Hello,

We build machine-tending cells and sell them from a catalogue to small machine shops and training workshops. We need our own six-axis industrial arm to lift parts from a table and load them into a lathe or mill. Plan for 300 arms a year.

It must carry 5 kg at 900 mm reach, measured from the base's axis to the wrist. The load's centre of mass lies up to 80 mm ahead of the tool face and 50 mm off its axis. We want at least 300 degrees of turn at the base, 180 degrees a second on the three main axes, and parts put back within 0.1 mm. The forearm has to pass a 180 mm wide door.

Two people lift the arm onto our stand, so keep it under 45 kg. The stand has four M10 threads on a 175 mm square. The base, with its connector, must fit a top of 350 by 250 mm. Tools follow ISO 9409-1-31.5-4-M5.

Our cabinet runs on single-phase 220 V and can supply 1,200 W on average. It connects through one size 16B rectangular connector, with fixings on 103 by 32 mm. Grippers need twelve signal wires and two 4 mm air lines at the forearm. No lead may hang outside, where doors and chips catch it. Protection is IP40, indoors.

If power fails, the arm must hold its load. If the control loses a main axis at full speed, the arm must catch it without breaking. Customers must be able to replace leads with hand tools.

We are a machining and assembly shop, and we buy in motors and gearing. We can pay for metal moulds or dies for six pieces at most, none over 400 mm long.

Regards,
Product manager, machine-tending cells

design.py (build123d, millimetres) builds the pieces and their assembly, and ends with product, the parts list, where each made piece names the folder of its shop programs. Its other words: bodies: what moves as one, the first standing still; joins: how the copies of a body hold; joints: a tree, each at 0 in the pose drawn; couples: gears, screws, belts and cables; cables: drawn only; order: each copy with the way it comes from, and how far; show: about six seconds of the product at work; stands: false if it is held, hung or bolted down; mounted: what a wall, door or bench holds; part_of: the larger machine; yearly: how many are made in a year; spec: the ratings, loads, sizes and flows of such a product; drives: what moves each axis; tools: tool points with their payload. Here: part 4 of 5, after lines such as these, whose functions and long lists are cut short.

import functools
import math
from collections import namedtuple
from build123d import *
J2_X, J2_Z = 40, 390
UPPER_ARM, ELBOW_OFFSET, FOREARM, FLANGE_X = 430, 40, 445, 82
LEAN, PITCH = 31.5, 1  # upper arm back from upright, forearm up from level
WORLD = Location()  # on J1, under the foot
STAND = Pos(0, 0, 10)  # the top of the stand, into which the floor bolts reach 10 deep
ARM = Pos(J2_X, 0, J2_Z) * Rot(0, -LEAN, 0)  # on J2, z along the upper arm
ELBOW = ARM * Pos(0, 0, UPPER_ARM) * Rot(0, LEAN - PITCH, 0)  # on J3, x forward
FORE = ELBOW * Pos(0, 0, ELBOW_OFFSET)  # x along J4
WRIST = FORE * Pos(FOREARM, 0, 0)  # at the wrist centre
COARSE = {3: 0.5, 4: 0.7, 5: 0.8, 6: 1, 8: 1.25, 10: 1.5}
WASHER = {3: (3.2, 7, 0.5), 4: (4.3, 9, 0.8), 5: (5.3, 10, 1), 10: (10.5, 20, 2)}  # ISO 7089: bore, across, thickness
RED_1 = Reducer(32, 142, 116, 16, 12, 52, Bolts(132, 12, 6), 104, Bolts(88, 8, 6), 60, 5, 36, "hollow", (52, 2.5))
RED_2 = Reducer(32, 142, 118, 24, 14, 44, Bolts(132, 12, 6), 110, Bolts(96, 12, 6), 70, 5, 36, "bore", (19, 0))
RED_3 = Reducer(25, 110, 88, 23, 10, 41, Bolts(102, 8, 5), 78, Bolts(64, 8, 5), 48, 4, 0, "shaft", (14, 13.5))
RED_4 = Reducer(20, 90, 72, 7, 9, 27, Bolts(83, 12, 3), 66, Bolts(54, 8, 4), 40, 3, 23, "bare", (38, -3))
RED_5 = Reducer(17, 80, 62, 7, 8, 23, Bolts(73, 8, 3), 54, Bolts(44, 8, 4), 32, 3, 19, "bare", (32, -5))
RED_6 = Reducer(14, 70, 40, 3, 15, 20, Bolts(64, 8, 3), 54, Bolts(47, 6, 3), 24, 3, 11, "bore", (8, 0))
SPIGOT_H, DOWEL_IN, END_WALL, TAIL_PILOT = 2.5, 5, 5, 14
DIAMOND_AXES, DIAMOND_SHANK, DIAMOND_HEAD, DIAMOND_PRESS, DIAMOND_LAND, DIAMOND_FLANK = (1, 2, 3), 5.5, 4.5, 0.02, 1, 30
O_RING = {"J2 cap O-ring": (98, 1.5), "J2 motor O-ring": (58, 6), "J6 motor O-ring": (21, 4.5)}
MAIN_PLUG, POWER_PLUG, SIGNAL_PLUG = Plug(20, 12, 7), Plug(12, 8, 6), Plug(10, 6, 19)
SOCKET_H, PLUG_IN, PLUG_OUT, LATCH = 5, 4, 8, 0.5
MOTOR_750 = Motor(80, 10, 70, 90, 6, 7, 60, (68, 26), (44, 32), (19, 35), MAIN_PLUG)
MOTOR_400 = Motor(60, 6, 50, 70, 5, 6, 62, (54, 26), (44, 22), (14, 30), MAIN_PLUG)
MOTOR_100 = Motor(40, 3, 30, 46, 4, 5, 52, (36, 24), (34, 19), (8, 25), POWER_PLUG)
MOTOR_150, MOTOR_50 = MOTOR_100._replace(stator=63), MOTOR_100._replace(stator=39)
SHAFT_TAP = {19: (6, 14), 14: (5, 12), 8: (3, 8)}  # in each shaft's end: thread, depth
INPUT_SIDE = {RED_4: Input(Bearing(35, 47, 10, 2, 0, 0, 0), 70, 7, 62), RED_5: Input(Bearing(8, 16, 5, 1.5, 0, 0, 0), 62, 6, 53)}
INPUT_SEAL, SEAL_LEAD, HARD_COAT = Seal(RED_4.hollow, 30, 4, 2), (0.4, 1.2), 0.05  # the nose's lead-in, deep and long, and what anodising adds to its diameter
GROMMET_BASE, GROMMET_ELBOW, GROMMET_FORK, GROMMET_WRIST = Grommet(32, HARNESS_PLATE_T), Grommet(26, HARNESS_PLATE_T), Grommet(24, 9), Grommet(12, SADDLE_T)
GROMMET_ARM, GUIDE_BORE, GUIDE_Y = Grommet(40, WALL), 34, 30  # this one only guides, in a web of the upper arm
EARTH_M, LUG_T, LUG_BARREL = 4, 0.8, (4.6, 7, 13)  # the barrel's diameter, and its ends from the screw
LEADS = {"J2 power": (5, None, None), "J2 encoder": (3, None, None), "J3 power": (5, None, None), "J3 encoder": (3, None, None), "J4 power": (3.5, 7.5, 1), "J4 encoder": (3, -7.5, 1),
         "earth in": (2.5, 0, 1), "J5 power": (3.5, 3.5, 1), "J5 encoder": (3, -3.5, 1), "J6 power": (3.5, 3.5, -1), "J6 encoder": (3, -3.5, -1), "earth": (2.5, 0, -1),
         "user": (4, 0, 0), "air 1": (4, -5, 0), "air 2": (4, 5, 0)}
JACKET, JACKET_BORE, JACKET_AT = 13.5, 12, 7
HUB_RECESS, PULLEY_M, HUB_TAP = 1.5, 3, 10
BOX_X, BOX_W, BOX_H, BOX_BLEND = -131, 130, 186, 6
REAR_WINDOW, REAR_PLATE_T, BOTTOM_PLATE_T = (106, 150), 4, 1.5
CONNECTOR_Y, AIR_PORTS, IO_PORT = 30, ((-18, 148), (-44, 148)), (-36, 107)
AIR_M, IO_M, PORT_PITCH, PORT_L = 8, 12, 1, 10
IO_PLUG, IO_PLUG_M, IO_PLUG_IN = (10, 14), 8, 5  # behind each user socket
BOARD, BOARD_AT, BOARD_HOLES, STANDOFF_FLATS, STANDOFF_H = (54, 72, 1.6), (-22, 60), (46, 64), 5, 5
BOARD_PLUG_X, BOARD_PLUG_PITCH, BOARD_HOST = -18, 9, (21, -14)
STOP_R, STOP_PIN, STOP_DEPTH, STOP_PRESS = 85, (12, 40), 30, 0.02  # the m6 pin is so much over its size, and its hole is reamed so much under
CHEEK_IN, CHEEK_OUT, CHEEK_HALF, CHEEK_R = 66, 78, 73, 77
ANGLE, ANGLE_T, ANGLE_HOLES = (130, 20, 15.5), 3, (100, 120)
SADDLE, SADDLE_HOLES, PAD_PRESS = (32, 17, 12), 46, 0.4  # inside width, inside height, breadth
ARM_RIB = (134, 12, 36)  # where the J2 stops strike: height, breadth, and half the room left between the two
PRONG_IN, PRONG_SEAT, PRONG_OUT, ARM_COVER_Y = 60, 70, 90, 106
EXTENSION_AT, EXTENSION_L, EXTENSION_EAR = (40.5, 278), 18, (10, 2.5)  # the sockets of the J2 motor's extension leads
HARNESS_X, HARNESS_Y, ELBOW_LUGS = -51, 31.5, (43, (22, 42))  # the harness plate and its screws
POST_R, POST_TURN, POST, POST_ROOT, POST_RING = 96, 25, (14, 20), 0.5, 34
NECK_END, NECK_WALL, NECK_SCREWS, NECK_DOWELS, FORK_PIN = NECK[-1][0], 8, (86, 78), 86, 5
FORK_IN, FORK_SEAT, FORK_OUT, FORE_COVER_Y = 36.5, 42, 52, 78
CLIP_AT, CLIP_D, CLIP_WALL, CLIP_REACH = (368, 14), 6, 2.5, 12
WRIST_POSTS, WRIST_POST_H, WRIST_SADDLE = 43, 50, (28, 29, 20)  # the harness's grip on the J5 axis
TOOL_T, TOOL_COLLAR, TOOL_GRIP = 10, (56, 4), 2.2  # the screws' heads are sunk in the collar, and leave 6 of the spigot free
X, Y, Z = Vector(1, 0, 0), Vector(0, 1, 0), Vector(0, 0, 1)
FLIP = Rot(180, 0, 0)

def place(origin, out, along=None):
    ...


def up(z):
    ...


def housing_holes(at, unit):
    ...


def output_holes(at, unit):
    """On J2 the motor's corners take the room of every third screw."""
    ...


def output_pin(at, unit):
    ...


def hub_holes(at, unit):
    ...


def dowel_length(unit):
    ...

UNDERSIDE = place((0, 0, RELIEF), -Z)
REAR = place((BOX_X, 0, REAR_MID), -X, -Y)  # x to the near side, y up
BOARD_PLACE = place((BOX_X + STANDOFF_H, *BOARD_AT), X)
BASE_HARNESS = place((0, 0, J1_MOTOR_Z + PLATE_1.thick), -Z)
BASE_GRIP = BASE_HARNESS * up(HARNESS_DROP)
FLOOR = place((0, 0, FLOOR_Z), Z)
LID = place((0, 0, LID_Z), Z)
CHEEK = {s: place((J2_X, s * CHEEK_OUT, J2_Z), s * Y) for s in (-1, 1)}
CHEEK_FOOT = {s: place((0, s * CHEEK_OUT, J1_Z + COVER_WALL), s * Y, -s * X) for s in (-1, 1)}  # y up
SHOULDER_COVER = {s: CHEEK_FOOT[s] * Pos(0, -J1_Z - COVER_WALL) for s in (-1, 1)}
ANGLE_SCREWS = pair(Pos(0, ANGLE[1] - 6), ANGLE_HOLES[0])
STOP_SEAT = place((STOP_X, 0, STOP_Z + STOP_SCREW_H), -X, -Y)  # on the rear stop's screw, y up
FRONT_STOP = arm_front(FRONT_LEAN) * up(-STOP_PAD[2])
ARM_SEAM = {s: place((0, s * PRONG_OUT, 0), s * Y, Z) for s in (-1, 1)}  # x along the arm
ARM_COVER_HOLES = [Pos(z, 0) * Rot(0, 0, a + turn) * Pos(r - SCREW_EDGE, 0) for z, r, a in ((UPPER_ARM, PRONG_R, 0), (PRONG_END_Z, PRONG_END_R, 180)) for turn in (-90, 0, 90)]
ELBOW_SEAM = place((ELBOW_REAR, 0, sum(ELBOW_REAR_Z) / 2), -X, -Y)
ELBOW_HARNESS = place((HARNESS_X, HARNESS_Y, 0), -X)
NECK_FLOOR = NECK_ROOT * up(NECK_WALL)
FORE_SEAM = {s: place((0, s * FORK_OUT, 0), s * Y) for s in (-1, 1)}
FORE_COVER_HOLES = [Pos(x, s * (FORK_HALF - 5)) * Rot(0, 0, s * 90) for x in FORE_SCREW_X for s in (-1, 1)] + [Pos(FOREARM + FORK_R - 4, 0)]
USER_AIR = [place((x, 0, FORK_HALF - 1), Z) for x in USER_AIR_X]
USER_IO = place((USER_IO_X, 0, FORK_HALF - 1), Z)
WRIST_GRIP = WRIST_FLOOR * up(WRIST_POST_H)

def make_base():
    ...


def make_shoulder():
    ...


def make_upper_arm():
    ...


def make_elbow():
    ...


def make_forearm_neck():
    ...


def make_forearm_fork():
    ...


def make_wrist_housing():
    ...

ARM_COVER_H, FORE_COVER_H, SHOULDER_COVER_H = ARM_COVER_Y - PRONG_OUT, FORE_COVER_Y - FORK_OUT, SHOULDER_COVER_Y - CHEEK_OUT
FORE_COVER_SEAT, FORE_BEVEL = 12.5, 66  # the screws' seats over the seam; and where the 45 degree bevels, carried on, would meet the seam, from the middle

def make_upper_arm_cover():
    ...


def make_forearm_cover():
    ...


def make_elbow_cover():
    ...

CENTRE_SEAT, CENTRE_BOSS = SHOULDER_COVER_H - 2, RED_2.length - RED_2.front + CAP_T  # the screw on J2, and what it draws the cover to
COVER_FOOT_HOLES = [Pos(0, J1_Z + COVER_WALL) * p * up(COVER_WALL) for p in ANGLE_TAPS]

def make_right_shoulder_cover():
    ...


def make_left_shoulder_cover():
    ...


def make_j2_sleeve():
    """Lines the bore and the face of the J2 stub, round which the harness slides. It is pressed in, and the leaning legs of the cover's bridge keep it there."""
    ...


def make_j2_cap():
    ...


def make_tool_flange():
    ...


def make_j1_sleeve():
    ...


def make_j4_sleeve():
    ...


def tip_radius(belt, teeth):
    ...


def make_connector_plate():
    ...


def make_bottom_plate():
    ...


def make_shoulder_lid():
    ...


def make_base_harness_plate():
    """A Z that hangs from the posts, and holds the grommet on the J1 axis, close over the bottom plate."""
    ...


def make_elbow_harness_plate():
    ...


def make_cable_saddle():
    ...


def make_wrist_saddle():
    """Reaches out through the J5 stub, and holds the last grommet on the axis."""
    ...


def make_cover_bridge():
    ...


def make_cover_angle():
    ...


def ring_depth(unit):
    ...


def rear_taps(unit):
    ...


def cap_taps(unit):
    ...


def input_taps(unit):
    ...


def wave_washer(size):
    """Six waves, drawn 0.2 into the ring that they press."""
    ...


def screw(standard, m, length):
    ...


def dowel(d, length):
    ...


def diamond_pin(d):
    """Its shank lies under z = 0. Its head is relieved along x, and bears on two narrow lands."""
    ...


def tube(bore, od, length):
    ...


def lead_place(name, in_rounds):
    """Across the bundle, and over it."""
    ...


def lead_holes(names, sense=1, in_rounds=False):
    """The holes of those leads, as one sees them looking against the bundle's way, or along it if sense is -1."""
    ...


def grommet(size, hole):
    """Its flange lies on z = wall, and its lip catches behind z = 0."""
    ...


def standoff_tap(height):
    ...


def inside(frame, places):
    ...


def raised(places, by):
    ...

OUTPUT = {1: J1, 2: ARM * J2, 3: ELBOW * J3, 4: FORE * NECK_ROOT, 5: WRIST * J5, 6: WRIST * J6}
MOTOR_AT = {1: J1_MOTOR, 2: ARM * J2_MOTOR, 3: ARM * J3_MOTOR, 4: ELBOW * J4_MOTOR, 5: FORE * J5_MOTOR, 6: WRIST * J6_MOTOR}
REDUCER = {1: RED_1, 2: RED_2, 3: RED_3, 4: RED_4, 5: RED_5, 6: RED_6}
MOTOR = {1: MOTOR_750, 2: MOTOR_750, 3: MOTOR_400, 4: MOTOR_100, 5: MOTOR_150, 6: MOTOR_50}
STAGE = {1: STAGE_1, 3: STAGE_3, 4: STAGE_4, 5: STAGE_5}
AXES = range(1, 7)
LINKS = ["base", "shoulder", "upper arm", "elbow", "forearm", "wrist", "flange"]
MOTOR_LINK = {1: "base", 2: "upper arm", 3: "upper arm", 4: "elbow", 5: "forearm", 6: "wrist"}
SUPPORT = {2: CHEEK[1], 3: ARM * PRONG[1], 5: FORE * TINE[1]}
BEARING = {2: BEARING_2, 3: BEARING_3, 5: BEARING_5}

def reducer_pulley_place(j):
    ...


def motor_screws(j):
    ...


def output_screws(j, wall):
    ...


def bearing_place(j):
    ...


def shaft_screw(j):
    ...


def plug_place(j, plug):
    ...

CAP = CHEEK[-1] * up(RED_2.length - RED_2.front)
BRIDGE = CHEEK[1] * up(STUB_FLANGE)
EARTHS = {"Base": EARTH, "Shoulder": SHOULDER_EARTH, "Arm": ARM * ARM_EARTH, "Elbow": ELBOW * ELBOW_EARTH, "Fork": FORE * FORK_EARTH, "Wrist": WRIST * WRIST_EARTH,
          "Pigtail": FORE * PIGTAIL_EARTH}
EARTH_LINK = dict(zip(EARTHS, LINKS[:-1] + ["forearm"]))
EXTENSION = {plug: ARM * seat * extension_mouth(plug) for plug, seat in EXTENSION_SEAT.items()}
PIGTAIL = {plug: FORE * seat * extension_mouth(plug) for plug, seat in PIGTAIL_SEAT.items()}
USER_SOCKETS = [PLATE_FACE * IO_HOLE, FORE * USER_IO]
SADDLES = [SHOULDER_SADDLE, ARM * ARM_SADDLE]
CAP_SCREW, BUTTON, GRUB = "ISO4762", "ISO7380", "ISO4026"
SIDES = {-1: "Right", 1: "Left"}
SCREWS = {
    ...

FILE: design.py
    "J6 motor screw": ("wrist", CAP_SCREW, 4, 12, motor_screws(6)),
    "J6 housing screw": ("wrist", CAP_SCREW, 3, 25, housing_holes(OUTPUT[6] * up(-RED_6.front), RED_6)),
    "J6 shaft screw": ("J6 rotor", BUTTON, 3, 8, shaft_screw(6)),
    "J6 output screw": ("flange", BUTTON, 3, 8, output_screws(6, TOOL_GRIP)),
}
SCREWS |= {f"{name} earth screw": (body, CAP_SCREW, EARTH_M, 6 if body in ("forearm", "wrist") else 8, [EARTHS[name] * up(LUG_T + WASHER[EARTH_M][2])]) for name, body in EARTH_LINK.items()}
for s, side in SIDES.items():
    SCREWS |= {
        f"{side} angle screw": ("shoulder", BUTTON, 4, 8, inside(CHEEK_FOOT[s] * up(ANGLE_T), ANGLE_SCREWS)),
        f"{side} centre screw": ("shoulder", BUTTON, 3, 6, [CHEEK[s] * up(CENTRE_SEAT)]),
        f"{side} foot screw": ("shoulder", BUTTON, 3, 6, inside(SHOULDER_COVER[s], COVER_FOOT_HOLES)),
        f"{side} arm cover screw": ("upper arm", CAP_SCREW, 4, 20, inside(ARM * ARM_SEAM[s] * up(ARM_COVER_H - 4.5), ARM_COVER_HOLES)),
        f"{side} forearm cover screw": ("forearm", CAP_SCREW, 3, 20, inside(FORE * FORE_SEAM[s] * up(FORE_COVER_SEAT), FORE_COVER_HOLES)),
    }


# the motor plates' screws in their slots, the shoulder covers' foot screws, and the floor bolts, stand on a washer
WASHED = {"Floor bolt": "Floor washer"} | {f"J{j} plate screw": f"J{j} plate washer" for j in STAGE} | {f"{side} foot screw": f"{side} foot washer" for side in SIDES.values()}


def screws(name):
    _, standard, m, length, places = SCREWS[name]
    return many(screw(standard, m, length), raised(places, WASHER[m][2] if name in WASHED else 0))


def washers(name):
    _, _, m, _, places = SCREWS[name]
    return many(tube(*WASHER[m]), places)


def many(piece, places):
    return [STAND * p * piece for p in places]


def dowel_at(j):
    if j in DIAMOND_AXES:
        return output_pin(OUTPUT[j] * FLIP, REDUCER[j])[0] * diamond_pin(REDUCER[j].pin)
    return output_pin(OUTPUT[j] * up(-DOWEL_IN), REDUCER[j])[0] * dowel(REDUCER[j].pin, dowel_length(REDUCER[j]))


def wave_washer_at(j, size):
    return bearing_place(j) * up(size.width + size.gap) * FLIP * wave_washer(size)


# ================================================================ harness
Station = namedtuple("Station", "body point way across")


def course(nodes, across=Z):
    """Straight runs between nodes (body, point, bend radius): the stations at each node's bend."""
    points = [Vector(p) for _, p, _ in nodes]
    ways = [(b - a).normalized() for a, b in zip(points, points[1:])]
    stations = [[Station(nodes[0][0], points[0], ways[0], across)]]
    for (body, _, r), corner, before, after in zip(nodes[1:], points[1:], ways, ways[1:]):
        angle = before.get_angle(after)
        if angle < 0.5:
            stations.append([Station(body, corner, before, across)])
            continue
        axis = Axis((0, 0, 0), before.cross(after))
        spoke = before.cross(axis.direction) * r
        centre = corner - before * r * math.tan(math.radians(angle / 2)) - spoke
        turns = (0, angle / 2, angle) if angle > 50 else (0, angle)
        stations.append([Station(body, centre + spoke.rotate(axis, a), before.rotate(axis, a), across.rotate(axis, a)) for a in turns])
        across = across.rotate(axis, angle)
    return stations + [[Station(nodes[-1][0], points[-1], ways[-1], across)]]


FRAME = dict(zip(LINKS, (WORLD, WORLD, ARM, ELBOW, FORE, WRIST, WRIST)))


def on(body, *nodes):
    return [(body, (FRAME[body] * Pos(*n[:3])).position, n[3] if len(n) > 3 else 0) for n in nodes]


# The bundle: up through J1, under the left covers, through the J2 and J3 stubs, and through J4. It is gripped once in each link,
# and its leads lie loose and greased between the grips, where they twist with the joint. A new J1 or J4 belt goes on over its unplugged end.
# Across J1 they are free from the base's floor to the shoulder's saddle, and a slack arch under the lid gives the length that they take up as they twist.
# From saddle to saddle across J2 they are jacketed, slide on the acetal sleeve, and are held off the upper arm's walls by its grommet.
SADDLE_Y, CROSSING = SADDLE[1] / 2, 36  # its middle over a saddle's seat, and beside the J2 motor
TO_J2 = on("base", (0, 0, BASE_GRIP.position.Z - GROMMET_BASE.wall - 2))
TO_J2 += on("shoulder", (0, 0, 257, 20), *[(0, CHEEK_OUT + SADDLE_Y, z, r) for z, r in ((235, 20), (289, 0), (301, 26))], (J2_X, 95, 341, 26), (J2_X, 87, 385, 100))
TO_J3 = [("upper arm", Vector(J2_X, y, J2_Z + z), r) for y, z, r in ((87, CROSSING, 20), (38, CROSSING, 21), (38, 80, 28))]
TO_J3 += on("upper arm", (0, GUIDE_Y + 3, 116, 40), (0, GUIDE_Y + 3, 150, 60), (0, 52, 208, 30), (0, PRONG_SEAT + SADDLE_Y, 245, 25), (0, PRONG_SEAT + SADDLE_Y, 258))
TO_J4 = on("upper arm", *[(0, PRONG_SEAT + SADDLE_Y, z, r) for z, r in ((276, 0), (294, 0), (335, 60))], (0, 90, 375, 40), (0, 90, UPPER_ARM, 20))
TO_J4 += on("elbow", (0, HARNESS_Y, 0, 20), (-76, HARNESS_Y, 0, 20), (-76, -6, ELBOW_OFFSET, 20))
TO_FOREARM = on("elbow", (-25, 0, ELBOW_OFFSET, 60), (40, 0, ELBOW_OFFSET)) + on("forearm", (150, 0, 0), (187, 0, 0))
BUNDLE = course(TO_J2 + TO_J3, -X) + course(TO_J4 + TO_FOREARM, -ARM.x_axis.direction)
IN_SHOULDER, IN_ARM, IN_ELBOW, IN_FOREARM = 4, len(TO_J2 + TO_J3) + 2, len(TO_J2 + TO_J3 + TO_J4), len(BUNDLE)

# The wrist has a pigtail of its own, which ends in two sockets and a lug on the left tine. J6's leads and the earth wire cross J5 in it packed together,
# in a slack spiral under the left cover, from the wrist's grommet to the forearm's clip.
PACK = {"J6 power": (1.5, 0), "J6 encoder": (-1.6, 0.8), "earth": (-0.8, -1.9)}
PACK_Y, PACK_Z, SPIRAL_Y = FORK_SEAT + CLIP_D / 2 + CLIP_WALL, CLIP_AT[1] + CLIP_REACH, 65
SPIRAL = on("wrist", (0, WRIST_GRIP.position.Y + WRIST_SADDLE[1] - 2, 0))
SPIRAL += on("forearm", *[(FOREARM + x, SPIRAL_Y, z, r) for x, z, r in ((0, 0, 12), (-26, 0, 13), (-26, -28, 14), (31, -28, 28), (31, 30, 28), (-33, 30, 25))],
             (382, PACK_Y, PACK_Z, 25), (CLIP_AT[0] - 6, PACK_Y, PACK_Z))
SPIRAL = course(SPIRAL, WRIST.x_axis.direction)


def beside(station, across, over):
    return station._replace(point=station.point + station.across * across + station.way.cross(station.across) * over)


def in_bundle(name, leaves, enters=0):
    return [beside(s, *lead_place(name, k < IN_ARM)) for k in range(enters, leaves) for s in BUNDLE[k]]


def in_spiral(name):
    """From the clip to the wrist."""
    return backward([beside(s, *PACK[name]) for group in SPIRAL for s in group])

def leads_from(first):
    return list(LEADS)[list(LEADS).index(first):]


def grommet_at(at, size, node, names):
    """Turned to lie as the bundle does after that node."""
    station, out = BUNDLE[node][-1], at.z_axis.direction
    return place(at.position, out, station.across) * grommet(size, lead_holes(names, round(out.dot(station.way)), node < IN_ARM))


def branch(start, lead, nodes, d):
    """Leaves a station straight on for lead, then runs through the nodes, in bends of over three diameters."""
    path = [(start.body, start.point, 0), (start.body, start.point + start.way * lead, 0)] + nodes
    return [s for group in course([(body, p, r or 3.05 * d) for body, p, r in path])[1:] for s in group]


def cable(d, finish, stations):
    return {"d": d, "finish": finish, "through": [[s.body, [round(v, 2) for v in STAND.position + s.point], [round(v, 3) for v in s.way]] for s in stations]}


def backward(stations):
    return [s._replace(way=-s.way) for s in stations[::-1]]


def spliced(d, finish, source, back, run, lead, target):
    """Into a run of stations and out of it again. The source's nodes count from the run."""
    return cable(d, finish, backward(branch(run[0]._replace(way=-run[0].way), back, source, d)) + run + branch(run[-1], lead, target, d))


def strand(name, finish, leaves, source, lead, target):
    """From its terminal in the base into its slot of the bundle, and out again to what it feeds."""
    run = in_bundle(name, leaves)
    return spliced(LEADS[name][0], finish, on("base", *service_loop(name, *source[0][1:]), *source), run[0].point.Z - FAN[name][0], run, lead, target) | TORSION_RATED


def into(body, mouth, straight):
    """The last nodes of a lead, down the z of the place."""
    return [(body, (mouth * up(z)).position, 0) for z in (straight, 0)]


def plugged(j, plug, straight):
    return into(MOTOR_LINK[j], plug_place(j, plug) * up(PLUG_OUT), straight)


def extended(plug, straight):
    return into("upper arm", EXTENSION[plug] * up(PLUG_OUT), straight)


def crimped(name, straight):
    d, _, far = LUG_BARREL
    return into(EARTH_LINK[name], EARTHS[name] * place((-far, 0, d / 2 + 0.1), -X), straight)


def earth_wire(source, back, run, lead, target):
    """From one link's lug through that link's grip, across the joint, and through the next link's grip to its lug."""
    return spliced(LEADS["earth"][0], BOND, source, back, run, lead, target) | TORSION_RATED


def pigtail_lead(name, finish, plug, straight, back, lead):
    """From the back of a socket on the left tine, through the clip and the spiral, to the J6 motor."""
    source = into("forearm", PIGTAIL[plug] * FLIP * up(EXTENSION_L), straight)
    return spliced(LEADS[name][0], finish, source, back, in_spiral(name), lead, plugged(6, plug, lead)) | TORSION_RATED


# Every lead of the connector plate makes a loop to the front of the base, so that the plate comes off by SERVICE with all of them on.
# The earth wire's loop would let it come off by 190.
SERVICE, LOOP_R = 120, 85
LANE_X, POWER_Y, SIGNAL_Y = (10, -86), 49, -45  # the loops come back along either side of the J1 motor
# Under the base's grommet the leads fan out over the bottom plate, and rise at the front wall: each one's height, its bearing from x, and its way round the others
FAN = {"J2 power": (8.5, 70, (-37, 12), (-20, 55)), "J3 power": (7.5, 65), "J4 power": (11, 55), "J6 power": (6.5, 50), "air 1": (10.5, 35), "J5 power": (7.5, 25),
       "J3 encoder": (13, -15), "J2 encoder": (14.5, -20), "J6 encoder": (10.5, -25), "user": (7, -35), "J4 encoder": (12, -45), "J5 encoder": (10, -65), "air 2": (7, -75)}


def service_loop(name, y, z):
    level, bearing, *way_round = FAN[name]
    wall = X.rotate(Axis.Z, bearing) * LOOP_R
    return [(*p, level) for p in way_round] + [(wall.X, wall.Y, level), (wall.X, wall.Y, z), (LANE_X[0], y, z)]


def from_connector(z):
    return [(LANE_X[1], POWER_Y, z), (-112, CONNECTOR_Y + 10, z), (BOX_X - REAR_PLATE_T, CONNECTOR_Y + 10, z)]


BOARD_TOP = BOX_X + STANDOFF_H + BOARD[2]
BOARD_ROWS = {j: (k - 2.5) * BOARD_PLUG_PITCH for k, j in enumerate((2, 3, 1, 4, 5, 6))}  # each axis's plug, from the bottom up


def from_board(j):
    y, z = BOARD_AT[0] + BOARD_PLUG_X, BOARD_AT[1] + BOARD_ROWS[j]
    return [(LANE_X[1], SIGNAL_Y, z), (-102, y, z), (BOARD_TOP, y, z)]


def to_port(at, straight, plug=0):
    return into("forearm", FORE * at * FLIP * up(PORT_L + plug), straight)


POWER, SIGNAL, AIR, USER, BOND, BRAID = "#e06a14 plastic", "#2f8f4a plastic", "#3a7fd0 plastic", "grey plastic", "#b5c020 plastic", "#303030 plastic"
TORSION_RATED = {"grade": "torsion-rated for robots, +-720 degrees a metre"}  # all leads, earth wires and air lines that cross a joint
PORT_X = BOX_X - REAR_PLATE_T + PORT_L
HOST = (BOARD_AT[0] + BOARD_HOST[0], BOARD_AT[1] + BOARD_HOST[1])


def loose(d, finish, nodes):
    return cable(d, finish, [s for group in course([(body, p, 3.05 * d) for body, p, _ in nodes]) for s in group])


def extension_lead(d, finish, plug, nodes, straight):
    """From the back of a socket under the left arm cover, down through the arm to the J2 motor."""
    return loose(d, finish, into("upper arm", EXTENSION[plug] * FLIP * up(EXTENSION_L), 10)[::-1] + on("upper arm", *nodes) + plugged(2, plug, straight))


# Supply rails, all from the cabinet, which holds their breaker and fuses, through 60 of the connector's 72 poles (250 V, 10 A a contact):
#   motor power: three phases and earth from each axis's drive, 220 V; J1 and J2 4.8 A (14 A peak, on two contacts a phase), J3 2.8 A (8.5), J5 1.6 A (4.8), J4 and J6 1.1 A (3.3)
#   brakes: 24 V from six brake outputs, 0.45 A each at most, in the same lead as the motor's power; without it they close
#   encoders: 5 V, 0.6 A in all, and six RS-485 pairs, by way of the junction board, which takes their screens to the frame; its 3.6 V cell keeps the turn counts
#   earth: wires of 1.5 mm2 from the connector to the wrist, looped from lug to lug; each lug has a screw of its own, and each wire is gripped on both sides of its joint
#   user: 12 wires, 24 V, 1 A, socket to socket, and two 4 mm air lines, 6 bar
# A motor's lead is four twisted ETFE cores (0.75 mm2 for J1 to J3, 0.25 mm2 for J4 to J6) and a brake pair; an encoder's has a screen.
# The last two cables are the jackets of close-braided polyester in which all the leads cross J2.
# The stop button, gate and enabling switch act on the cabinet's safety relay, which cuts motor power and the brakes' 24 V.
CABLES = [
    loose(5, POWER, plugged(1, MAIN_PLUG, 20)[::-1] + on("base", (30, 41, 62), (30, 45, 30), (-80, POWER_Y, 30), *from_connector(62)[1:])),
    loose(3, SIGNAL, plugged(1, SIGNAL_PLUG, 17)[::-1] + on("base", (-8, 38, 50), (-8, 38, 28), (-93, 30, 28), (-91, -33, 28), (-91, -33, BOARD_AT[1] + BOARD_ROWS[1]), *from_board(1)[1:])),
    strand("J2 power", POWER, IN_ARM, from_connector(72), 16, extended(MAIN_PLUG, 24)),
    strand("J2 encoder", SIGNAL, IN_ARM, from_board(2), 12, extended(SIGNAL_PLUG, 20)),
    extension_lead(5, POWER, MAIN_PLUG, [(-28, 74, 222), (-28, 40, 195), (-26, -2, 152), (-26, -2, 118), (-48, 23, 76)], 21),
    extension_lead(3, SIGNAL, SIGNAL_PLUG, [(29, 74, 222), (29, 40, 190), (22, 0, 150), (22, 0, 118), (-30, 22, 80), (-58, 35, 30)], 11),
    strand("J3 power", POWER, IN_ARM, from_connector(80), 38, on("upper arm", (-41, 97, 332), (-27, 97, 292), (-25, 97, 262), (-20, 60, 230), (-20, 26, 184), (-18, 26, 146)) + plugged(3, MAIN_PLUG, 41)),
    strand("J3 encoder", SIGNAL, IN_ARM, from_board(3), 12, on("upper arm", (26, 94, 306), (24, 92, 255), (20, 52, 232), (20, 32, 170)) + plugged(3, SIGNAL_PLUG, 20)),
    strand("J4 power", POWER, IN_ELBOW, from_connector(88), 6, on("elbow", (-35, -19, 38)) + plugged(4, POWER_PLUG, 12)),
    strand("J4 encoder", SIGNAL, IN_ELBOW, from_board(4), 6, plugged(4, SIGNAL_PLUG, 18)),
    strand("J5 power", POWER, IN_FOREARM, from_connector(95), 70, plugged(5, POWER_PLUG, 14)),
    strand("J5 encoder", SIGNAL, IN_FOREARM, from_board(5), 60, plugged(5, SIGNAL_PLUG, 24)),
    strand("J6 power", POWER, IN_FOREARM, from_connector(102), 12, on("forearm", (240, 50, 22)) + into("forearm", PIGTAIL[POWER_PLUG] * up(PLUG_OUT), 30)),
    strand("J6 encoder", SIGNAL, IN_FOREARM, from_board(6), 12, on("forearm", (240, 50, -22)) + into("forearm", PIGTAIL[SIGNAL_PLUG] * up(PLUG_OUT), 30)),
    pigtail_lead("J6 power", POWER, POWER_PLUG, 6, 5, 3.5),
    pigtail_lead("J6 encoder", SIGNAL, SIGNAL_PLUG, 14, 12, 5.6),
    strand("user", USER, IN_FOREARM, [(LANE_X[1], -47, 107), (-100, *IO_PORT), (PORT_X + IO_PLUG[1], *IO_PORT)], 40, to_port(USER_IO, 25.5, IO_PLUG[1])),
    strand("air 1", AIR, IN_FOREARM, [(LANE_X[1], 53, 114), (-110.5, 53, 114), (-110.5, AIR_PORTS[0][0], 116), (-110.5, *AIR_PORTS[0]), (PORT_X, *AIR_PORTS[0])], 20,
           on("forearm", (230, 12, -6)) + to_port(USER_AIR[1], 14)),
    strand("air 2", AIR, IN_FOREARM, [(LANE_X[1], -52, 114), (-110.5, -50, 114), (-110.5, *AIR_PORTS[1]), (PORT_X, *AIR_PORTS[1])], 8, to_port(USER_AIR[0], 33)),
    loose(4, SIGNAL, on("base", (BOARD_TOP, *HOST), (-103, *HOST), (-103, CONNECTOR_Y - 3, 70), (BOX_X - REAR_PLATE_T, CONNECTOR_Y - 3, 70))),
    loose(2.5, BOND, crimped("Base", 12)[::-1] + on("base", (5, 62, 25), (-25, 62, 25), (-25, 60, 120), (-70, 56, 120), (-112, CONNECTOR_Y + 10, 124), (BOX_X - REAR_PLATE_T, CONNECTOR_Y + 10, 124))),
    earth_wire(on("base", (0, 34, 15), (0, 34, 125)) + crimped("Base", 14), 9, in_bundle("earth", IN_SHOULDER), 3,
               on("shoulder", (0, 96, 304), (-45, 94, 312), (-45, 82, 292)) + crimped("Shoulder", 10)),
    earth_wire(on("shoulder", (-14, 94, 244), (-33, 90, 244), (-33, 94, 284), (-45, 90, 292)) + crimped("Shoulder", 12), 8, in_bundle("earth in", IN_ARM, IN_SHOULDER - 2)[2:], 24,
               on("upper arm", (-8, 92, 332), (-40, 80, 336)) + crimped("Arm", 12)),
    earth_wire(on("upper arm", (0, 99, 264), (0, 99, 322), (-24, 98, 340), (-40, 84, 336)) + crimped("Arm", 16), 12, in_bundle("earth", IN_ARM, IN_ARM - 2) + in_bundle("earth in", IN_ELBOW - 1, IN_ARM), 48,
               crimped("Elbow", 10)),
    earth_wire(on("elbow", (-30, 34, 58), (-53, -12, 58)) + crimped("Elbow", 9), 28, in_bundle("earth", IN_FOREARM, IN_ELBOW - 2), 12,
               on("forearm", (235, 44, -12)) + crimped("Fork", 12)),
    earth_wire(on("forearm", (345, 52, 23), (282, 52, 23)) + crimped("Pigtail", 3), 5, in_spiral("earth"), 4,
               on("wrist", (-13, 26, 11), (-19, 8, 23), (-19, -26.6, 19)) + crimped("Wrist", 10)),
    *[cable(JACKET, BRAID, [beside(s, side * JACKET_AT, 0) for group in BUNDLE[IN_SHOULDER - 2:IN_ARM] for s in group][2:]) for side in (-1, 1)],
]


# ================================================================ the product
def copies(name, count=None):
    return [f"{name}-{k + 1}" for k in range(count or len(SCREWS[name][4]))]


def washer_copies(name):
    return copies(WASHED[name], len(copies(name)))


def way(at):
    return [round(v, 5) for v in at.z_axis.direction]


def spot(at):
    return [round(v, 3) for v in at.position]


def threads(places, m, depth, male=False, pitch=None):
    return [{"male": male, "d": m, "pitch": pitch or COARSE[m], "from": spot(p), "to": spot(p * up(-depth))} for p in places]


def made(folder, material, finish):
    return {"folder": folder, "material": material, "finish": finish}


def bought(name, material, finish, grams, **more):
    return {"bought": name, "material": material, "finish": finish, "grams": grams, **more}


def bought_diamond_pin(d):
    return {"bought": f"hardened diamond locating pin, shank {d} p6 x {DIAMOND_SHANK}, head {d} e7 x {DIAMOND_HEAD}", "material": "bearing steel 100Cr6", "finish": "steel"}


WHITE, CAST, BAR, STEEL, SHEET = "#ececee paint", "aluminium A356", "aluminium 6061-T6", "alloy steel 42CrMo4", "steel DC01"
PIECES = {name: made(name.lower().replace(" ", "_"), material, finish) for names, material, finish in (
    (("Base", "Shoulder", "Upper arm", "Elbow", "Forearm neck", "Forearm fork", "Wrist housing"), CAST, WHITE),
    (("Right shoulder cover", "Left shoulder cover", "Upper arm cover", "Elbow cover", "Forearm cover"), "ABS", "#ececee plastic"),
    (("Connector plate",), SHEET, WHITE),
    (("Shoulder lid",), "aluminium 5052-H32", WHITE),
    (("Bottom plate",), "aluminium 5052-H32", "aluminium"),
    (("Cover angle", "Cover bridge", "Cable saddle", "Wrist saddle", "Base harness plate", "Elbow harness plate", "J4 bearing retainer"), SHEET, "zinc steel"),
    (("J1 stop keeper",), "structural steel S355", "zinc steel"),
    (("J2 stub", "J3 stub", "J5 stub", "J2 cap", "J4 input cover", "J5 input cover", "J1 motor plate", "J3 motor plate", "Wrist motor plate"), BAR, "aluminium"),
    (("J1 motor pulley", "J1 reducer pulley", "J3 pulley", "Wrist motor pulley", "J5 motor pulley"), BAR, "aluminium"),
    (("Wrist reducer pulley",), BAR, "hard anodised aluminium"),
    (("J6 adapter",), BAR, "black anodised aluminium"),
    (("J1 sleeve", "J2 sleeve", "J4 sleeve"), "acetal (POM)", "white plastic"),
    (("Tool flange",), "steel C45", "blackened steel"),
    (("J5 input shaft",), "steel C45", "steel"),
    (("J1 stop dog", "J3 stop"), STEEL, "blackened steel"),
    (("J1 stop bumper", "J2 stop", "J2 stop pad"), "TPU", "#d9a020 plastic"),
    (("Junction board",), "FR4", "green plastic"),
) for name in names}

RATIO = {1: 80, 2: 100, 3: 100, 4: 50, 5: 100, 6: 80}
# series, grams, and the N m that each bears: rated, at starts and stops, and as tilt on its output bearing
REDUCER_RATING = {RED_1: ("standard", 3600, 118, 304, 580), RED_2: ("standard", 2940, 137, 333, 580), RED_3: ("standard", 1600, 67, 157, 258),
                  RED_4: ("flat cup, large-bearing", 940, 17, 39, 187), RED_5: ("flat cup, large-bearing", 660, 16, 37, 124), RED_6: ("thin", 430, 5.4, 16, 37)}
INPUT = {"hollow": "hollow input on two sealed bearings", "bore": "Oldham hub for the motor shaft", "shaft": "input shaft on two sealed bearings",
         "bare": "open behind, bare wave generator"}
MOTOR_RATING = {MOTOR_750: (750, 2700), MOTOR_400: (400, 1500), MOTOR_150: (150, 650), MOTOR_100: (100, 550), MOTOR_50: (50, 450)}  # watts, grams
REDUCER_PARTS, MOTOR_PARTS = ("circular spline", "flexspline", "wave generator", "crossed rollers", "lip seal"), ("stator", "rotor", "brake", "encoder")
BEARING_TYPE = {2: ("thin-section, sealed", 140), 3: ("6813-2RS", 130), 5: ("6809-2RS", 40)}  # and grams
for j in AXES:
    unit, motor, (watts, grams) = REDUCER[j], MOTOR[j], MOTOR_RATING[MOTOR[j]]
    series, mass, rated, peak, tilt = REDUCER_RATING[unit]
    name = f"strain wave reducer size {unit.size}, {RATIO[j]}:1, {series} series, {rated} N m ({peak} peak), {INPUT[unit.feed]}, crossed roller bearing for {tilt} N m"
    taps = {RED_2: threads(cap_taps(unit), 3, 7), RED_4: threads(rear_taps(unit), unit.bolts.m, unit.flange)}
    PIECES |= {
        f"J{j} circular spline": bought(name, STEEL, "blackened steel", round(0.56 * mass), threads=taps.get(unit, []) + (threads(input_taps(unit), 3, 7) if unit.feed == "bare" else [])),
        f"J{j} flexspline": bought(name, STEEL, "blackened steel" if j > 3 else "steel", round(0.3 * mass), threads=threads(output_holes(WORLD, unit), unit.out.m, ring_depth(unit) - 0.5)),
        f"J{j} wave generator": bought(name, STEEL, "steel", round(0.13 * mass), threads=threads(hub_holes(FLIP * up(unit.length + unit.hub[1]), unit), PULLEY_M, HUB_TAP) if unit.feed in ("hollow", "bare") else []),
        f"J{j} crossed rollers": {"bought": name, "material": "bearing steel 100Cr6", "finish": "steel"},
        f"J{j} lip seal": bought(name, "rubber NBR", "black rubber", 2),
        f"J{j} dowel": bought_diamond_pin(unit.pin) if j in DIAMOND_AXES else {"bought": f"ISO2338 {unit.pin}x{dowel_length(unit)}"},
    }
    name = f"AC servo motor 220 V {watts} W, 3000 rpm (6000 at most), {motor.frame} frame, with shaft seal, thermal protector, 24 V brake and 17-bit absolute encoder"
    PIECES |= {f"J{j} {part}": bought(name, material, finish, round(share * grams)) for part, material, finish, share in zip(
        MOTOR_PARTS, (BAR, "steel C45", "steel C45", "PBT-GF30"), ("black paint", "steel", "dark grey paint", "#a02020 plastic"), (0.55, 0.2, 0.21, 0.04))}
    PIECES[f"J{j} rotor"]["threads"] = threads([up(motor.shaft[1])], *SHAFT_TAP[motor.shaft[0]])
PIECES["J6 dowel"] = bought("spring pin ISO 8752 3x8", "spring steel", "blackened steel", 0.3)  # drawn solid and as driven in
for j, stage in STAGE.items():
    length = round(2 * stage.centres + stage.belt.pitch * (stage.motor_teeth + stage.reducer_teeth) / 2 + (tip_radius(stage.belt, stage.reducer_teeth) - tip_radius(stage.belt, stage.motor_teeth)) ** 2 / stage.centres)
    PIECES[f"J{j} belt"] = bought(f"timing belt HTD {length}-{stage.belt.pitch}M-{stage.belt.width}", "rubber CR", "black rubber", round(length * stage.belt.width * stage.belt.pitch / 1300))
for j, size in BEARING.items():
    kind, grams = BEARING_TYPE[j]
    name = f"ball bearing {kind}, {size.bore} x {size.od} x {size.width}"
    PIECES |= {f"J{j} bearing {part} ring": bought(name, "bearing steel 100Cr6", "steel", round(share * grams)) for part, share in (("inner", 0.55), ("outer", 0.45))}
    name = f"wave washer {size.od - 2 * size.ledge:g} x {size.od - 0.6:g} x {size.strip:g}, {size.free:g} high when free"
    PIECES[f"J{j} wave washer"] = {"bought": name, "material": "spring steel", "finish": "blackened steel", "flexible": True}
for j, kind, grams in ((4, "double-row angular contact 3807-2RS C3", 38), (5, "688-2RS", 4)):
    size = INPUT_SIDE[REDUCER[j]].bearing
    name = f"ball bearing {kind}, {size.bore} x {size.od} x {size.width}"
    PIECES |= {f"J{j} input bearing {part} ring": bought(name, "bearing steel 100Cr6", "steel", share * grams) for part, share in (("inner", 0.5), ("outer", 0.5))}
BRIGHT = ("Connector plate screw", "Blanking screw")
PIECES |= {name: {"bought": f"{standard} M{m}x{length}", "finish": "zinc steel" if name in BRIGHT else "blackened steel"} for name, (_, standard, m, length, _) in SCREWS.items()}
PIECES |= {washer: {"bought": f"ISO7089 M{SCREWS[name][2]}"} for name, washer in WASHED.items()}
PIECES |= {name: {"bought": "ORING {}x{}".format(*size)} for name, size in O_RING.items()}
PIECES["Floor bolt"]["hosted"] = True
HAN_NAME = "heavy-duty connector size 16B, 72 poles, 250 V 10 A, bulkhead housing with two levers"
PIECES |= {
    "Main power plug": bought("motor and brake plug, 6 poles, 250 V 15 A, latched", "PBT-GF30 V0", "black plastic", 8),
    "Power plug": bought("motor and brake plug, 6 poles, 250 V 5 A, latched", "PBT-GF30 V0", "black plastic", 4),
    "J2 power socket": bought("motor and brake socket with fixing ear, 6 poles, 250 V 15 A", "PBT-GF30 V0", "black plastic", 9),
    "J6 power socket": bought("motor and brake socket with fixing ear, 6 poles, 250 V 5 A", "PBT-GF30 V0", "black plastic", 5),
    "J6 encoder socket": bought("encoder socket with fixing ear, 7 poles", "PBT-GF30 V0", "black plastic", 4),
    "J2 encoder socket": bought("encoder socket with fixing ear, 7 poles", "PBT-GF30 V0", "black plastic", 4),
    "Encoder plug": bought("encoder plug, 7 poles, latched", "PBT-GF30 V0", "black plastic", 3),
    "J4 input seal": bought(f"radial shaft seal {INPUT_SEAL.bore} x {INPUT_SEAL.od} x {INPUT_SEAL.width}, single lip, rubber-covered", "rubber NBR", "black rubber", 2),
    "J6 bore plug": bought("rubber end plug for an 11 mm bore", "rubber NBR", "black rubber", 0.3),
    "J1 stop pin": bought("hardened and ground dowel ISO 8734 {} m6 x {}".format(*STOP_PIN), "bearing steel 100Cr6", "steel", 35),
    "J3 stop bumper": bought(f"urethane buffer ring 60 Shore D for a {POST[0]} mm post, {POST_RING} x {POST[1]}", "TPU", "#d9a020 plastic", 18),
    "Fork dowel": {"bought": f"ISO2338 {FORK_PIN}x12"},
    "Fork diamond pin": bought_diamond_pin(FORK_PIN),
    "Connector housing": bought(HAN_NAME, "aluminium A380", "#8c9099 paint", 150),
    "Connector seal": bought(HAN_NAME, "rubber NBR", "black rubber", 4),
    "Connector insert": bought(HAN_NAME, "PC V0", "#cdbfae plastic", 110),
    "Connector lever": bought(HAN_NAME, "steel DC01", "zinc steel", 25),
    "Air fitting": bought("push-in bulkhead fitting for 4 mm tube, M8x1", "brass C360", "black plastic", 6, threads=threads([WORLD], AIR_M, PORT_L, True, PORT_PITCH)),
    "User socket": bought("M12 panel socket, 12 poles, 30 V 1.5 A, with a plug-in rear", "brass C360", "black plastic", 8,
                          threads=threads([WORLD], IO_M, PORT_L, True, PORT_PITCH) + threads([FLIP * up(PORT_L)], IO_PLUG_M, IO_PLUG_IN + 1, False, PORT_PITCH)),
    "User plug": bought("M8 cable plug, 12 poles, 30 V 1.5 A", "brass C360", "black plastic", 5, threads=threads([WORLD], IO_PLUG_M, IO_PLUG_IN, True, PORT_PITCH)),
    "Air fitting nut": {"bought": f"ISO4035 M{AIR_M}x{PORT_PITCH}"},
    "User socket nut": {"bought": f"ISO4035 M{IO_M}x{PORT_PITCH}"},
    "Arm grommet": bought(f"open rubber grommet for a {GROMMET_ARM.hole} mm hole, bore {GUIDE_BORE}", "rubber NBR", "black rubber", 5),
    "Cable clip": bought(f"rubber-lined P-clip {CLIP_D} mm", "rubber NBR", "black rubber", 3),
    "Saddle pad": bought("split rubber cable clamp insert {} x {} x {}, with three holes".format(*SADDLE), "rubber NBR", "black rubber", 6),
    "Earth lug": bought(f"ring terminal M{EARTH_M}, for one or two wires of 1.5 mm2", "copper", "tin", 1),
    "Earth washer": bought("serrated lock washer DIN 6798 A 4.3", "spring steel", "zinc steel", 0.2),  # drawn without its teeth
}
PIECES |= {name: bought(f"hex standoff M3 x {height}, male and female", "brass C360", "nickel", grams, threads=threads([up(height)], 3, standoff_tap(height)) + threads([WORLD], 3, REAR_PLATE_T, True))
           for name, height, grams in (("Standoff", STANDOFF_H, 1), ("Wrist standoff", WRIST_POST_H, 9))}
PIECES |= {f"{name} grommet": bought(f"split rubber strain relief grommet for a {size.hole} mm hole", "rubber NBR", "black rubber", grams)
           for name, size, grams in (("Base", GROMMET_BASE, 6), ("Elbow", GROMMET_ELBOW, 4), ("Fork", GROMMET_FORK, 6), ("Wrist", GROMMET_WRIST, 1))}

MOTOR_PULLEY = {1: "J1 motor pulley-1", 3: "J3 pulley-1", 4: "Wrist motor pulley-1", 5: "J5 motor pulley-1"}
REDUCER_PULLEY = {1: "J1 reducer pulley-1", 3: "J3 pulley-2", 4: "Wrist reducer pulley-1", 5: "J5 motor pulley-2"}
MOTOR_PLATE = {1: "J1 motor plate-1", 3: "J3 motor plate-1", 4: "Wrist motor plate-1", 5: "Wrist motor plate-2", 6: "J6 adapter-1"}
CASTING = {1: "Shoulder-1", 2: "Upper arm-1", 3: "Elbow-1", 4: "Forearm neck-1", 5: "Wrist housing-1", 6: "Tool flange-1"}
WAVE_BODY = {j: f"J{j} wave" if j in STAGE else f"J{j} rotor" for j in AXES}
PLUGS = {j: [f"Main power plug-{j}" if j < 4 else f"Power plug-{j - 3}", f"Encoder plug-{j}"] for j in AXES}
EXTENSION_PLUGS, EXTENSION_SOCKETS = ["Main power plug-4", "Encoder plug-7"], ["J2 power socket-1", "J2 encoder socket-1"]
PIGTAIL_PLUGS, PIGTAIL_SOCKETS = ["Power plug-4", "Encoder plug-8"], ["J6 power socket-1", "J6 encoder socket-1"]
FORK_PINS = ["Fork dowel-1", "Fork diamond pin-1"]

BODIES = {
    "base": ["Base-1"],
    "shoulder": ["Right shoulder cover-1", "Left shoulder cover-1", "Shoulder lid-1", *copies("Cover angle", 2), "Cover bridge-1", "Cable saddle-1", "J1 sleeve-1", "J2 cap-1", "J2 cap O-ring-1",
                 "J2 sleeve-1", "J2 stop-1", "J2 stop pad-1", "J1 stop pin-1", "Saddle pad-1"],
    "upper arm": [*copies("Upper arm cover", 2), "Cable saddle-2", "Saddle pad-2", "Arm grommet-1", "J2 motor O-ring-1", *EXTENSION_PLUGS, *EXTENSION_SOCKETS],
    "elbow": ["Elbow cover-1", "Elbow harness plate-1", "Elbow grommet-1", "J3 stop-1", "J3 stop bumper-1",
              "J4 input cover-1", "J4 bearing retainer-1", "J4 input bearing outer ring-1"],
    "forearm": ["Forearm fork-1", *copies("Forearm cover", 2), *FORK_PINS, "J4 input seal-1", "J4 sleeve-1", "Air fitting-3", "Air fitting-4", "User socket-2", "User plug-2", "Cable clip-1", "Fork grommet-1",
                "J5 input cover-1", "J5 input bearing outer ring-2", *PIGTAIL_PLUGS, *PIGTAIL_SOCKETS, "Earth lug-7", "Earth washer-7"],
    "wrist": ["J6 motor O-ring-1", *copies("Wrist standoff", 2), "Wrist saddle-1", "Wrist grommet-1", "J5 input bearing outer ring-1"],
    "flange": ["J6 bore plug-1"],
    "J4 wave": ["J4 input bearing inner ring-1"],
    "J5 wave": ["J5 input shaft-1", *copies("J5 input bearing inner ring", 2)],
}
# The diamond pins are pressed into the bare castings, with their lands across the line to the pilot or the round dowel.
# The round dowels are m6 in H7 holes, and captive in them; the small ones are drawn without their interference
JOINS = [["J1 stop pin-1", "Shoulder-1", "press"], ["J3 stop bumper-1", "J3 stop-1", "press"], ["J2 sleeve-1", "J2 stub-1", "press"], ["J6 bore plug-1", "Tool flange-1", "press"],
         ["Base grommet-1", "Base harness plate-1", "snap"], ["Elbow grommet-1", "Elbow harness plate-1", "snap"], ["Fork grommet-1", "Forearm fork-1", "snap"], ["Wrist grommet-1", "Wrist saddle-1", "snap"],
         *[[plug, socket, "snap"] for plug, socket in zip(EXTENSION_PLUGS + PIGTAIL_PLUGS, EXTENSION_SOCKETS + PIGTAIL_SOCKETS)], *[[pin, "Forearm fork-1", "press"] for pin in FORK_PINS],
         ["J4 input bearing inner ring-1", "Wrist reducer pulley-1", "press"], *[[inner, "J5 input shaft-1", "press"] for inner in copies("J5 input bearing inner ring", 2)],
         ["J4 input seal-1", "J4 flexspline-1", "press"], ["Arm grommet-1", "Upper arm-1", "snap"]]
JOINTS, COUPLES = [], []
BEND = 90 + LEAN - PITCH  # of the elbow, as drawn
RANGE = {1: (-170, 170), 2: (-100 + LEAN, 135 + LEAN), 3: (-95 - BEND, 145 - BEND), 4: (-190, 190), 5: (-120, 120), 6: (-360, 360)}
for j in AXES:
    before, after, carrier = LINKS[j - 1], LINKS[j], MOTOR_LINK[j]
    BODIES[before] += [f"J{j} circular spline-1", f"J{j} crossed rollers-1", f"J{j} lip seal-1", f"Earth lug-{j}", f"Earth washer-{j}"]
    BODIES[after] += [CASTING[j], f"J{j} flexspline-1", f"J{j} dowel-1"]
    BODIES[carrier] += [f"J{j} stator-1", f"J{j} brake-1", f"J{j} encoder-1", *PLUGS[j]] + ([MOTOR_PLATE[j]] if j in MOTOR_PLATE else [])
    BODIES[f"J{j} rotor"] = [f"J{j} rotor-1"]
    BODIES.setdefault(WAVE_BODY[j], []).append(f"J{j} wave generator-1")
    JOINS += [[f"J{j} dowel-1", CASTING[j] if j in DIAMOND_AXES else f"J{j} flexspline-1", "press"], *[[plug, f"J{j} brake-1", "snap"] for plug in PLUGS[j]]]
    JOINTS += [{"name": f"J{j}", "type": "hinge", "on": before, "moves": after, "at": spot(STAND * OUTPUT[j]), "axis": way(OUTPUT[j]), "range": list(RANGE[j])},
               {"name": f"J{j} rotor", "type": "hinge", "on": carrier, "moves": f"J{j} rotor", "at": spot(STAND * MOTOR_AT[j]), "axis": way(OUTPUT[j])}]
    turns = RATIO[j] + (carrier == after)  # a motor that rides on the flexspline, as J2's does, makes one turn more
    COUPLES.append({"follows": WAVE_BODY[j], "drive": f"J{j}", "ratio": -turns, "between": [f"J{j} wave generator-1", f"J{j} flexspline-1"], "unit": True})
    if j in STAGE:
        BODIES[carrier].append(f"J{j} belt-1")
        BODIES[f"J{j} rotor"].append(MOTOR_PULLEY[j])
        BODIES[f"J{j} wave"].append(REDUCER_PULLEY[j])
        JOINTS.append({"name": f"J{j} wave", "type": "hinge", "on": carrier, "moves": f"J{j} wave", "at": spot(STAND * reducer_pulley_place(j)), "axis": way(OUTPUT[j])})
        COUPLES.append({"follows": f"J{j} rotor", "drive": f"J{j} wave", "between": [MOTOR_PULLEY[j], REDUCER_PULLEY[j]], "belt": f"J{j} belt-1"})
    if j in SUPPORT:
        BODIES[before] += [f"J{j} stub-1", f"J{j} bearing inner ring-1"]
        BODIES[after] += [f"J{j} bearing outer ring-1", f"J{j} wave washer-1"]
        JOINS.append([f"J{j} bearing inner ring-1", f"J{j} stub-1", "press"])
for name, (body, *_) in SCREWS.items():
    BODIES[body] += copies(name) + (washer_copies(name) if name in WASHED else [])


def put(names, at=None, travel=250):
    """A step of the order: it comes down the z of the place."""
    return {"put": [names] if isinstance(names, str) else names} | ({"from": way(at), "travel": travel} if at else {})


def drive_in(name, travel=200):
    return put(copies(name), SCREWS[name][4][0], travel)


def washed(name, travel=200):
    return [put(washer_copies(name), SCREWS[name][4][0], travel), drive_in(name, travel)]


def earthed(name, travel=200):
    k, at = list(EARTHS).index(name) + 1, EARTHS[name]
    return [put(f"Earth lug-{k}", at, travel), put(f"Earth washer-{k}", at, travel), drive_in(f"{name} earth screw", travel)]


def group(name, steps, at, travel=250):
    return [{"group": name, "steps": steps}, put(f"@{name}", at, travel)]


def input_bearing(j, k=1):
    return [f"J{j} input bearing {part} ring-{k}" for part in ("inner", "outer")]


def reducer_steps(j):
    steps, back = [put([f"J{j} {part}-1" for part in REDUCER_PARTS])], OUTPUT[j] * FLIP
    if j not in DIAMOND_AXES:
        steps.append(put(f"J{j} dowel-1", OUTPUT[j], 30))
    if j == 4:
        bench = [put(input_bearing(4)), put("J4 bearing retainer-1", back, 30), put(REDUCER_PULLEY[j], back, 50)]  # the pulley is pressed in with the inner ring on an anvil
        steps += [put("J4 input cover-1", back, 30), *group("J4 input", bench, back, 50), drive_in("J4 cover screw", 60), drive_in("J4 hub screw", 60), put("J4 input seal-1", OUTPUT[j], 30)]
    if j == 5:
        steps += [*group("J5 input", [put("J5 input shaft-1"), put(input_bearing(5), OUTPUT[j], 30), put(input_bearing(5, 2), back, 30)], back, 40), drive_in("J5 hub screw", 60),
                  put("J5 input cover-1", back, 30), drive_in("J5 cover screw", 60)]
    if j in STAGE and j != 4:
        steps += [put(REDUCER_PULLEY[j], back, 50), drive_in(f"J{j} input set screw" if j in (3, 5) else f"J{j} hub screw", 60)]
    return steps


def plugged_in(names, at, lift, side):
    """The plugs come in from that side, and are pushed home over the last stretch."""
    return {"put": names, "path": [[lift * v for v in way(at)], [160 * v for v in way(side)]]}


def motor_steps(j):
    steps = [put([f"J{j} {part}-1" for part in MOTOR_PARTS])]
    if j in (2, 3):  # plugged outside the arm: J2 to its extension leads, J3 to the leads that hang out of its window
        steps.append(put(PLUGS[j], plug_place(j, SIGNAL_PLUG), 60))
    if j in MOTOR_PLATE:
        steps += [put(MOTOR_PLATE[j], MOTOR_AT[j], 60), drive_in(f"J{j} motor screw", 130)]
    if j in STAGE:
        steps += [put(MOTOR_PULLEY[j], MOTOR_AT[j], 50), drive_in(f"J{j} set screw", 60)]
    return steps


def belt_drive(j, side):
    """The motor goes in slack in its slots, and is drawn back to tension the belt before its screws are tightened."""
    belt = {"put": [f"J{j} belt-1"], "in_place": "wound"}  # an endless belt, hooked over one pulley's flange and slid onto the other
    return [*group(f"J{j} motor", motor_steps(j), side), belt, *washed(f"J{j} plate screw")]


def support(j):
    bench = [put(f"J{j} stub-1"), put([f"J{j} bearing inner ring-1", f"J{j} bearing outer ring-1"], SUPPORT[j] * FLIP, 30)]
    return [put(f"J{j} wave washer-1", SUPPORT[j], 80), *group(f"J{j} support", bench, SUPPORT[j], 80), drive_in(f"J{j} stub screw", 80)]

NEAR, FAR, ABOVE, BELOW = CHEEK[-1], CHEEK[1], WORLD, FLIP
AHEAD, BEHIND = OUTPUT[4], OUTPUT[4] * FLIP
ORDER = [
    put("Base-1"), *group("J1 reducer", reducer_steps(1), ABOVE, 100), drive_in("J1 housing screw"), put(copies("J1 stop bumper", 2), ABOVE, 60), put("J1 stop dog-1", ABOVE, 60),
    put("J1 stop keeper-1", ABOVE, 60), drive_in("J1 keeper screw"), *belt_drive(1, BELOW),
    *group("shoulder", [put("Shoulder-1"), put("J1 stop pin-1", BELOW, 50), put("J1 dowel-1", BELOW, 30), put("J2 stop-1", STOP_SEAT, 80), drive_in("Stop screw", 80),
                        put("J2 stop pad-1", FRONT_STOP), drive_in("Front pad screw")], ABOVE, 80),
    drive_in("J1 output screw", 300), put("J1 sleeve-1", ABOVE, 350), drive_in("J1 sleeve screw", 300), put("Shoulder lid-1", ABOVE), drive_in("Lid screw", 250),
    *group("upper arm", [put("Upper arm-1"), put("J2 dowel-1", NEAR, 50), {"put": ["Arm grommet-1"], "path": [[-ARM_RIB[0] * v for v in way(ARM)], [0, 150, 0]]}], ARM),
    *group("J2 reducer", reducer_steps(2), NEAR, 100), drive_in("J2 housing screw"), drive_in("J2 output screw"),
    put("J2 motor O-ring-1", FAR), *group("J2 motor", motor_steps(2), FAR), drive_in("J2 motor screw"), drive_in("J2 shaft screw"),
    put("J2 cap O-ring-1", NEAR, 50), put("J2 cap-1", NEAR, 50), drive_in("J2 cap screw"), *support(2), put("J2 sleeve-1", FAR, 80), put(EXTENSION_SOCKETS, FAR, 60), drive_in("Socket screw"),
    *group("elbow", [put("Elbow-1"), put("J3 dowel-1", NEAR, 30), put("J3 stop-1", FAR, 40), drive_in("J3 stop screw"), put("J3 stop bumper-1", FAR, 40)], ARM),
    *group("J3 reducer", reducer_steps(3), NEAR, 100), drive_in("J3 housing screw"), drive_in("J3 output screw"), *support(3),
    *group("forearm", [
        put("Forearm neck-1"), *group("J4 reducer", reducer_steps(4), BEHIND, 60), drive_in("J4 output screw"), put("J4 sleeve-1", AHEAD), drive_in("J4 sleeve screw"),
        *group("fork", [put("Forearm fork-1"), put(FORK_PINS, BEHIND, 30), put(["Air fitting-3", "Air fitting-4", "User socket-2"], FORE, 30)], AHEAD, 50), drive_in("Fork screw"),
    ], AHEAD, 100),
    drive_in("J4 housing screw"), *belt_drive(4, BEHIND),
    put("Wrist housing-1", AHEAD, 120), *group("J5 reducer", reducer_steps(5), NEAR, 80), drive_in("J5 housing screw"), drive_in("J5 output screw"), *belt_drive(5, NEAR),
    # The wrist's pigtail is fixed in the wrist first. Its free ends then go through the wave washer and the J5 support, and are screwed to the tine.
    *earthed("Wrist"),
    *group("J6 drive", [*motor_steps(6), put("J6 motor O-ring-1", AHEAD, 50), *group("J6 reducer", reducer_steps(6), AHEAD, 60), drive_in("J6 shaft screw")], AHEAD, 150), drive_in("J6 housing screw"),
    put("Tool flange-1", AHEAD, 40), drive_in("J6 output screw"), put("J6 bore plug-1", AHEAD, 30),
    put(copies("Wrist standoff", 2), FAR, 120), put(PLUGS[6], FAR, 60), put("Wrist saddle-1", FAR, 60), drive_in("Wrist saddle screw"), put("Wrist grommet-1", FAR, 30), *support(5),
    put([*PIGTAIL_SOCKETS, "Cable clip-1"], FAR, 60), drive_in("J6 socket screw"), drive_in("Clip screw"), *earthed("Pigtail"),
    # The harness is drawn in here as a tested loom, with the joints at mid-travel: its plugs pass the sleeves one behind the other. Nothing that comes later is a closed ring:
    # the leads go into each plate through its slot, and the split grommets and pads are closed round them; the order lists each as one piece
    *[step for name in ("Base", "Shoulder", "Arm", "Elbow", "Fork") for step in earthed(name)], *belt_drive(3, NEAR), plugged_in(PIGTAIL_PLUGS, BEHIND, 12, FAR),
    plugged_in(PLUGS[5], plug_place(5, POWER_PLUG), 45, FAR), plugged_in(["User plug-2"], USER_SOCKETS[1] * FLIP, 20, FAR), plugged_in(["Fork grommet-1"], AHEAD, 65, FAR),
    plugged_in(PLUGS[4], plug_place(4, POWER_PLUG), 12, BEHIND), plugged_in(EXTENSION_PLUGS, ARM, 12, FAR), plugged_in(PLUGS[1], plug_place(1, MAIN_PLUG), 10, BELOW),
    {"put": ["Base harness plate-1"], "path": [[0, 0, -15], [12, 0, 0], [0, 0, -160]]}, drive_in("Base harness screw"), {"put": ["Base grommet-1"], "path": [[0, 0, -20], [30, 0, 0], [0, 0, -160]]},
    put("Elbow harness plate-1", BEHIND, 60), drive_in("Elbow harness screw"), put("Elbow grommet-1", BEHIND, 60), put(copies("Saddle pad", 2), FAR, 60),
    put([*copies("Cable saddle", 2), "Cover bridge-1"], FAR, 60), *map(drive_in, ("Shoulder saddle screw", "Arm saddle screw", "Bridge screw")),
    *group("connector plate", [
        put("Connector plate-1"), put(copies("Standoff", 4), BOARD_PLACE, 30),
        put(["Connector housing-1", "Connector seal-1", "Connector insert-1", *copies("Connector lever", 2)], REAR, 30), drive_in("Connector screw"),
        put(["Air fitting-1", "Air fitting-2", "User socket-1"], REAR, 80), put([*copies("Air fitting nut", 2), "User socket nut-1"], BOARD_PLACE, 30),
        put("Junction board-1", BOARD_PLACE, 30), drive_in("Board screw"), put("User plug-1", BOARD_PLACE, 30),
    ], REAR, SERVICE),
    drive_in("Connector plate screw"), put("Bottom plate-1", BELOW, 30), drive_in("Bottom screw"),
    put("Elbow cover-1", BEHIND, 60), drive_in("Elbow cover screw"), drive_in("Blanking screw"),
]
for k, (s, side) in enumerate(SIDES.items(), 1):
    ORDER += [put(f"Cover angle-{k}", CHEEK[s], 60), drive_in(f"{side} angle screw"), put([f"{side} shoulder cover-1", f"Upper arm cover-{k}", f"Forearm cover-{k}"], CHEEK[s], 60),
              *washed(f"{side} foot screw", 60), *[drive_in(f"{side} {name}", 60) for name in ("centre screw", "arm cover screw", "forearm cover screw")]]
ORDER += [{"put": copies(name, 4)[k::2], "path": [[0, 0, 40], [0, 60 * s, 0]]} for k, s in enumerate(SIDES) for name in ("Floor washer", "Floor bolt")]

# At the joint: rated N m (the lower of what motor and gearing give and what the reducer bears), the peak to which the drive is limited, degrees a second.
# The rated torque holds up to the motor's 3000 rpm; the top speeds are for short moves. From the motor's N m, less 3% in the belt and the drag of reducer, input bearings and seals:
# J4 gets (0.318 x 2 x 0.97 - 0.20) x 50 x 0.85 = 18 N m, and J5 (0.477 x 0.97 - 0.10) x 100 x 0.75 = 27; 5 kg at 80 mm from the flange ask 8.4 of either.
# J3's peak tilts the J4 bearing with 125 of its 187 N m. J1's drive holds it to 200 degrees a second, for the sake of its stop.
RATING = {1: (118, 200, 200), 2: (137, 330, 220), 3: (67, 150, 280), 4: (16, 35, 360), 5: (16, 35, 360), 6: (5.4, 16, 450)}

if __name__ == "__main__":
    assembly = Compound(children=[
        STAND * make_base(),  # Base-1
        STAND * make_shoulder(),  # Shoulder-1
        STAND * ARM * make_upper_arm(),  # Upper arm-1
        STAND * ELBOW * make_elbow(),  # Elbow-1
        STAND * FORE * make_forearm_neck(),  # Forearm neck-1
        STAND * FORE * make_forearm_fork(),  # Forearm fork-1
        STAND * WRIST * make_wrist_housing(),  # Wrist housing-1
        STAND * OUTPUT[6] * make_tool_flange(),  # Tool flange-1
        STAND * SHOULDER_COVER[-1] * make_right_shoulder_cover(),  # Right shoulder cover-1
        STAND * SHOULDER_COVER[1] * make_left_shoulder_cover(),  # Left shoulder cover-1
        *many(make_upper_arm_cover(), inside(ARM, ARM_SEAM.values())),  # Upper arm cover
        STAND * ELBOW * ELBOW_SEAM * make_elbow_cover(),  # Elbow cover-1
        *many(make_forearm_cover(), inside(FORE, FORE_SEAM.values())),  # Forearm cover
        STAND * REAR * make_connector_plate(),  # Connector plate-1
        STAND * UNDERSIDE * make_bottom_plate(),  # Bottom plate-1
        STAND * LID * make_shoulder_lid(),  # Shoulder lid-1
        *many(make_cover_angle(), CHEEK_FOOT.values()),  # Cover angle
        STAND * BRIDGE * make_cover_bridge(),  # Cover bridge-1
        *many(make_cable_saddle(), SADDLES),  # Cable saddle
        STAND * WRIST * WRIST_GRIP * make_wrist_saddle(),  # Wrist saddle-1
        STAND * BASE_HARNESS * make_base_harness_plate(),  # Base harness plate-1
        STAND * ELBOW * ELBOW_HARNESS * make_elbow_harness_plate(),  # Elbow harness plate-1
        STAND * FLOOR * make_j1_sleeve(),  # J1 sleeve-1
        STAND * SUPPORT[2] * FLIP * make_j2_sleeve(),  # J2 sleeve-1
        STAND * FORE * NECK_FLOOR * make_j4_sleeve(),  # J4 sleeve-1
        STAND * CAP * make_j2_cap(),  # J2 cap-1
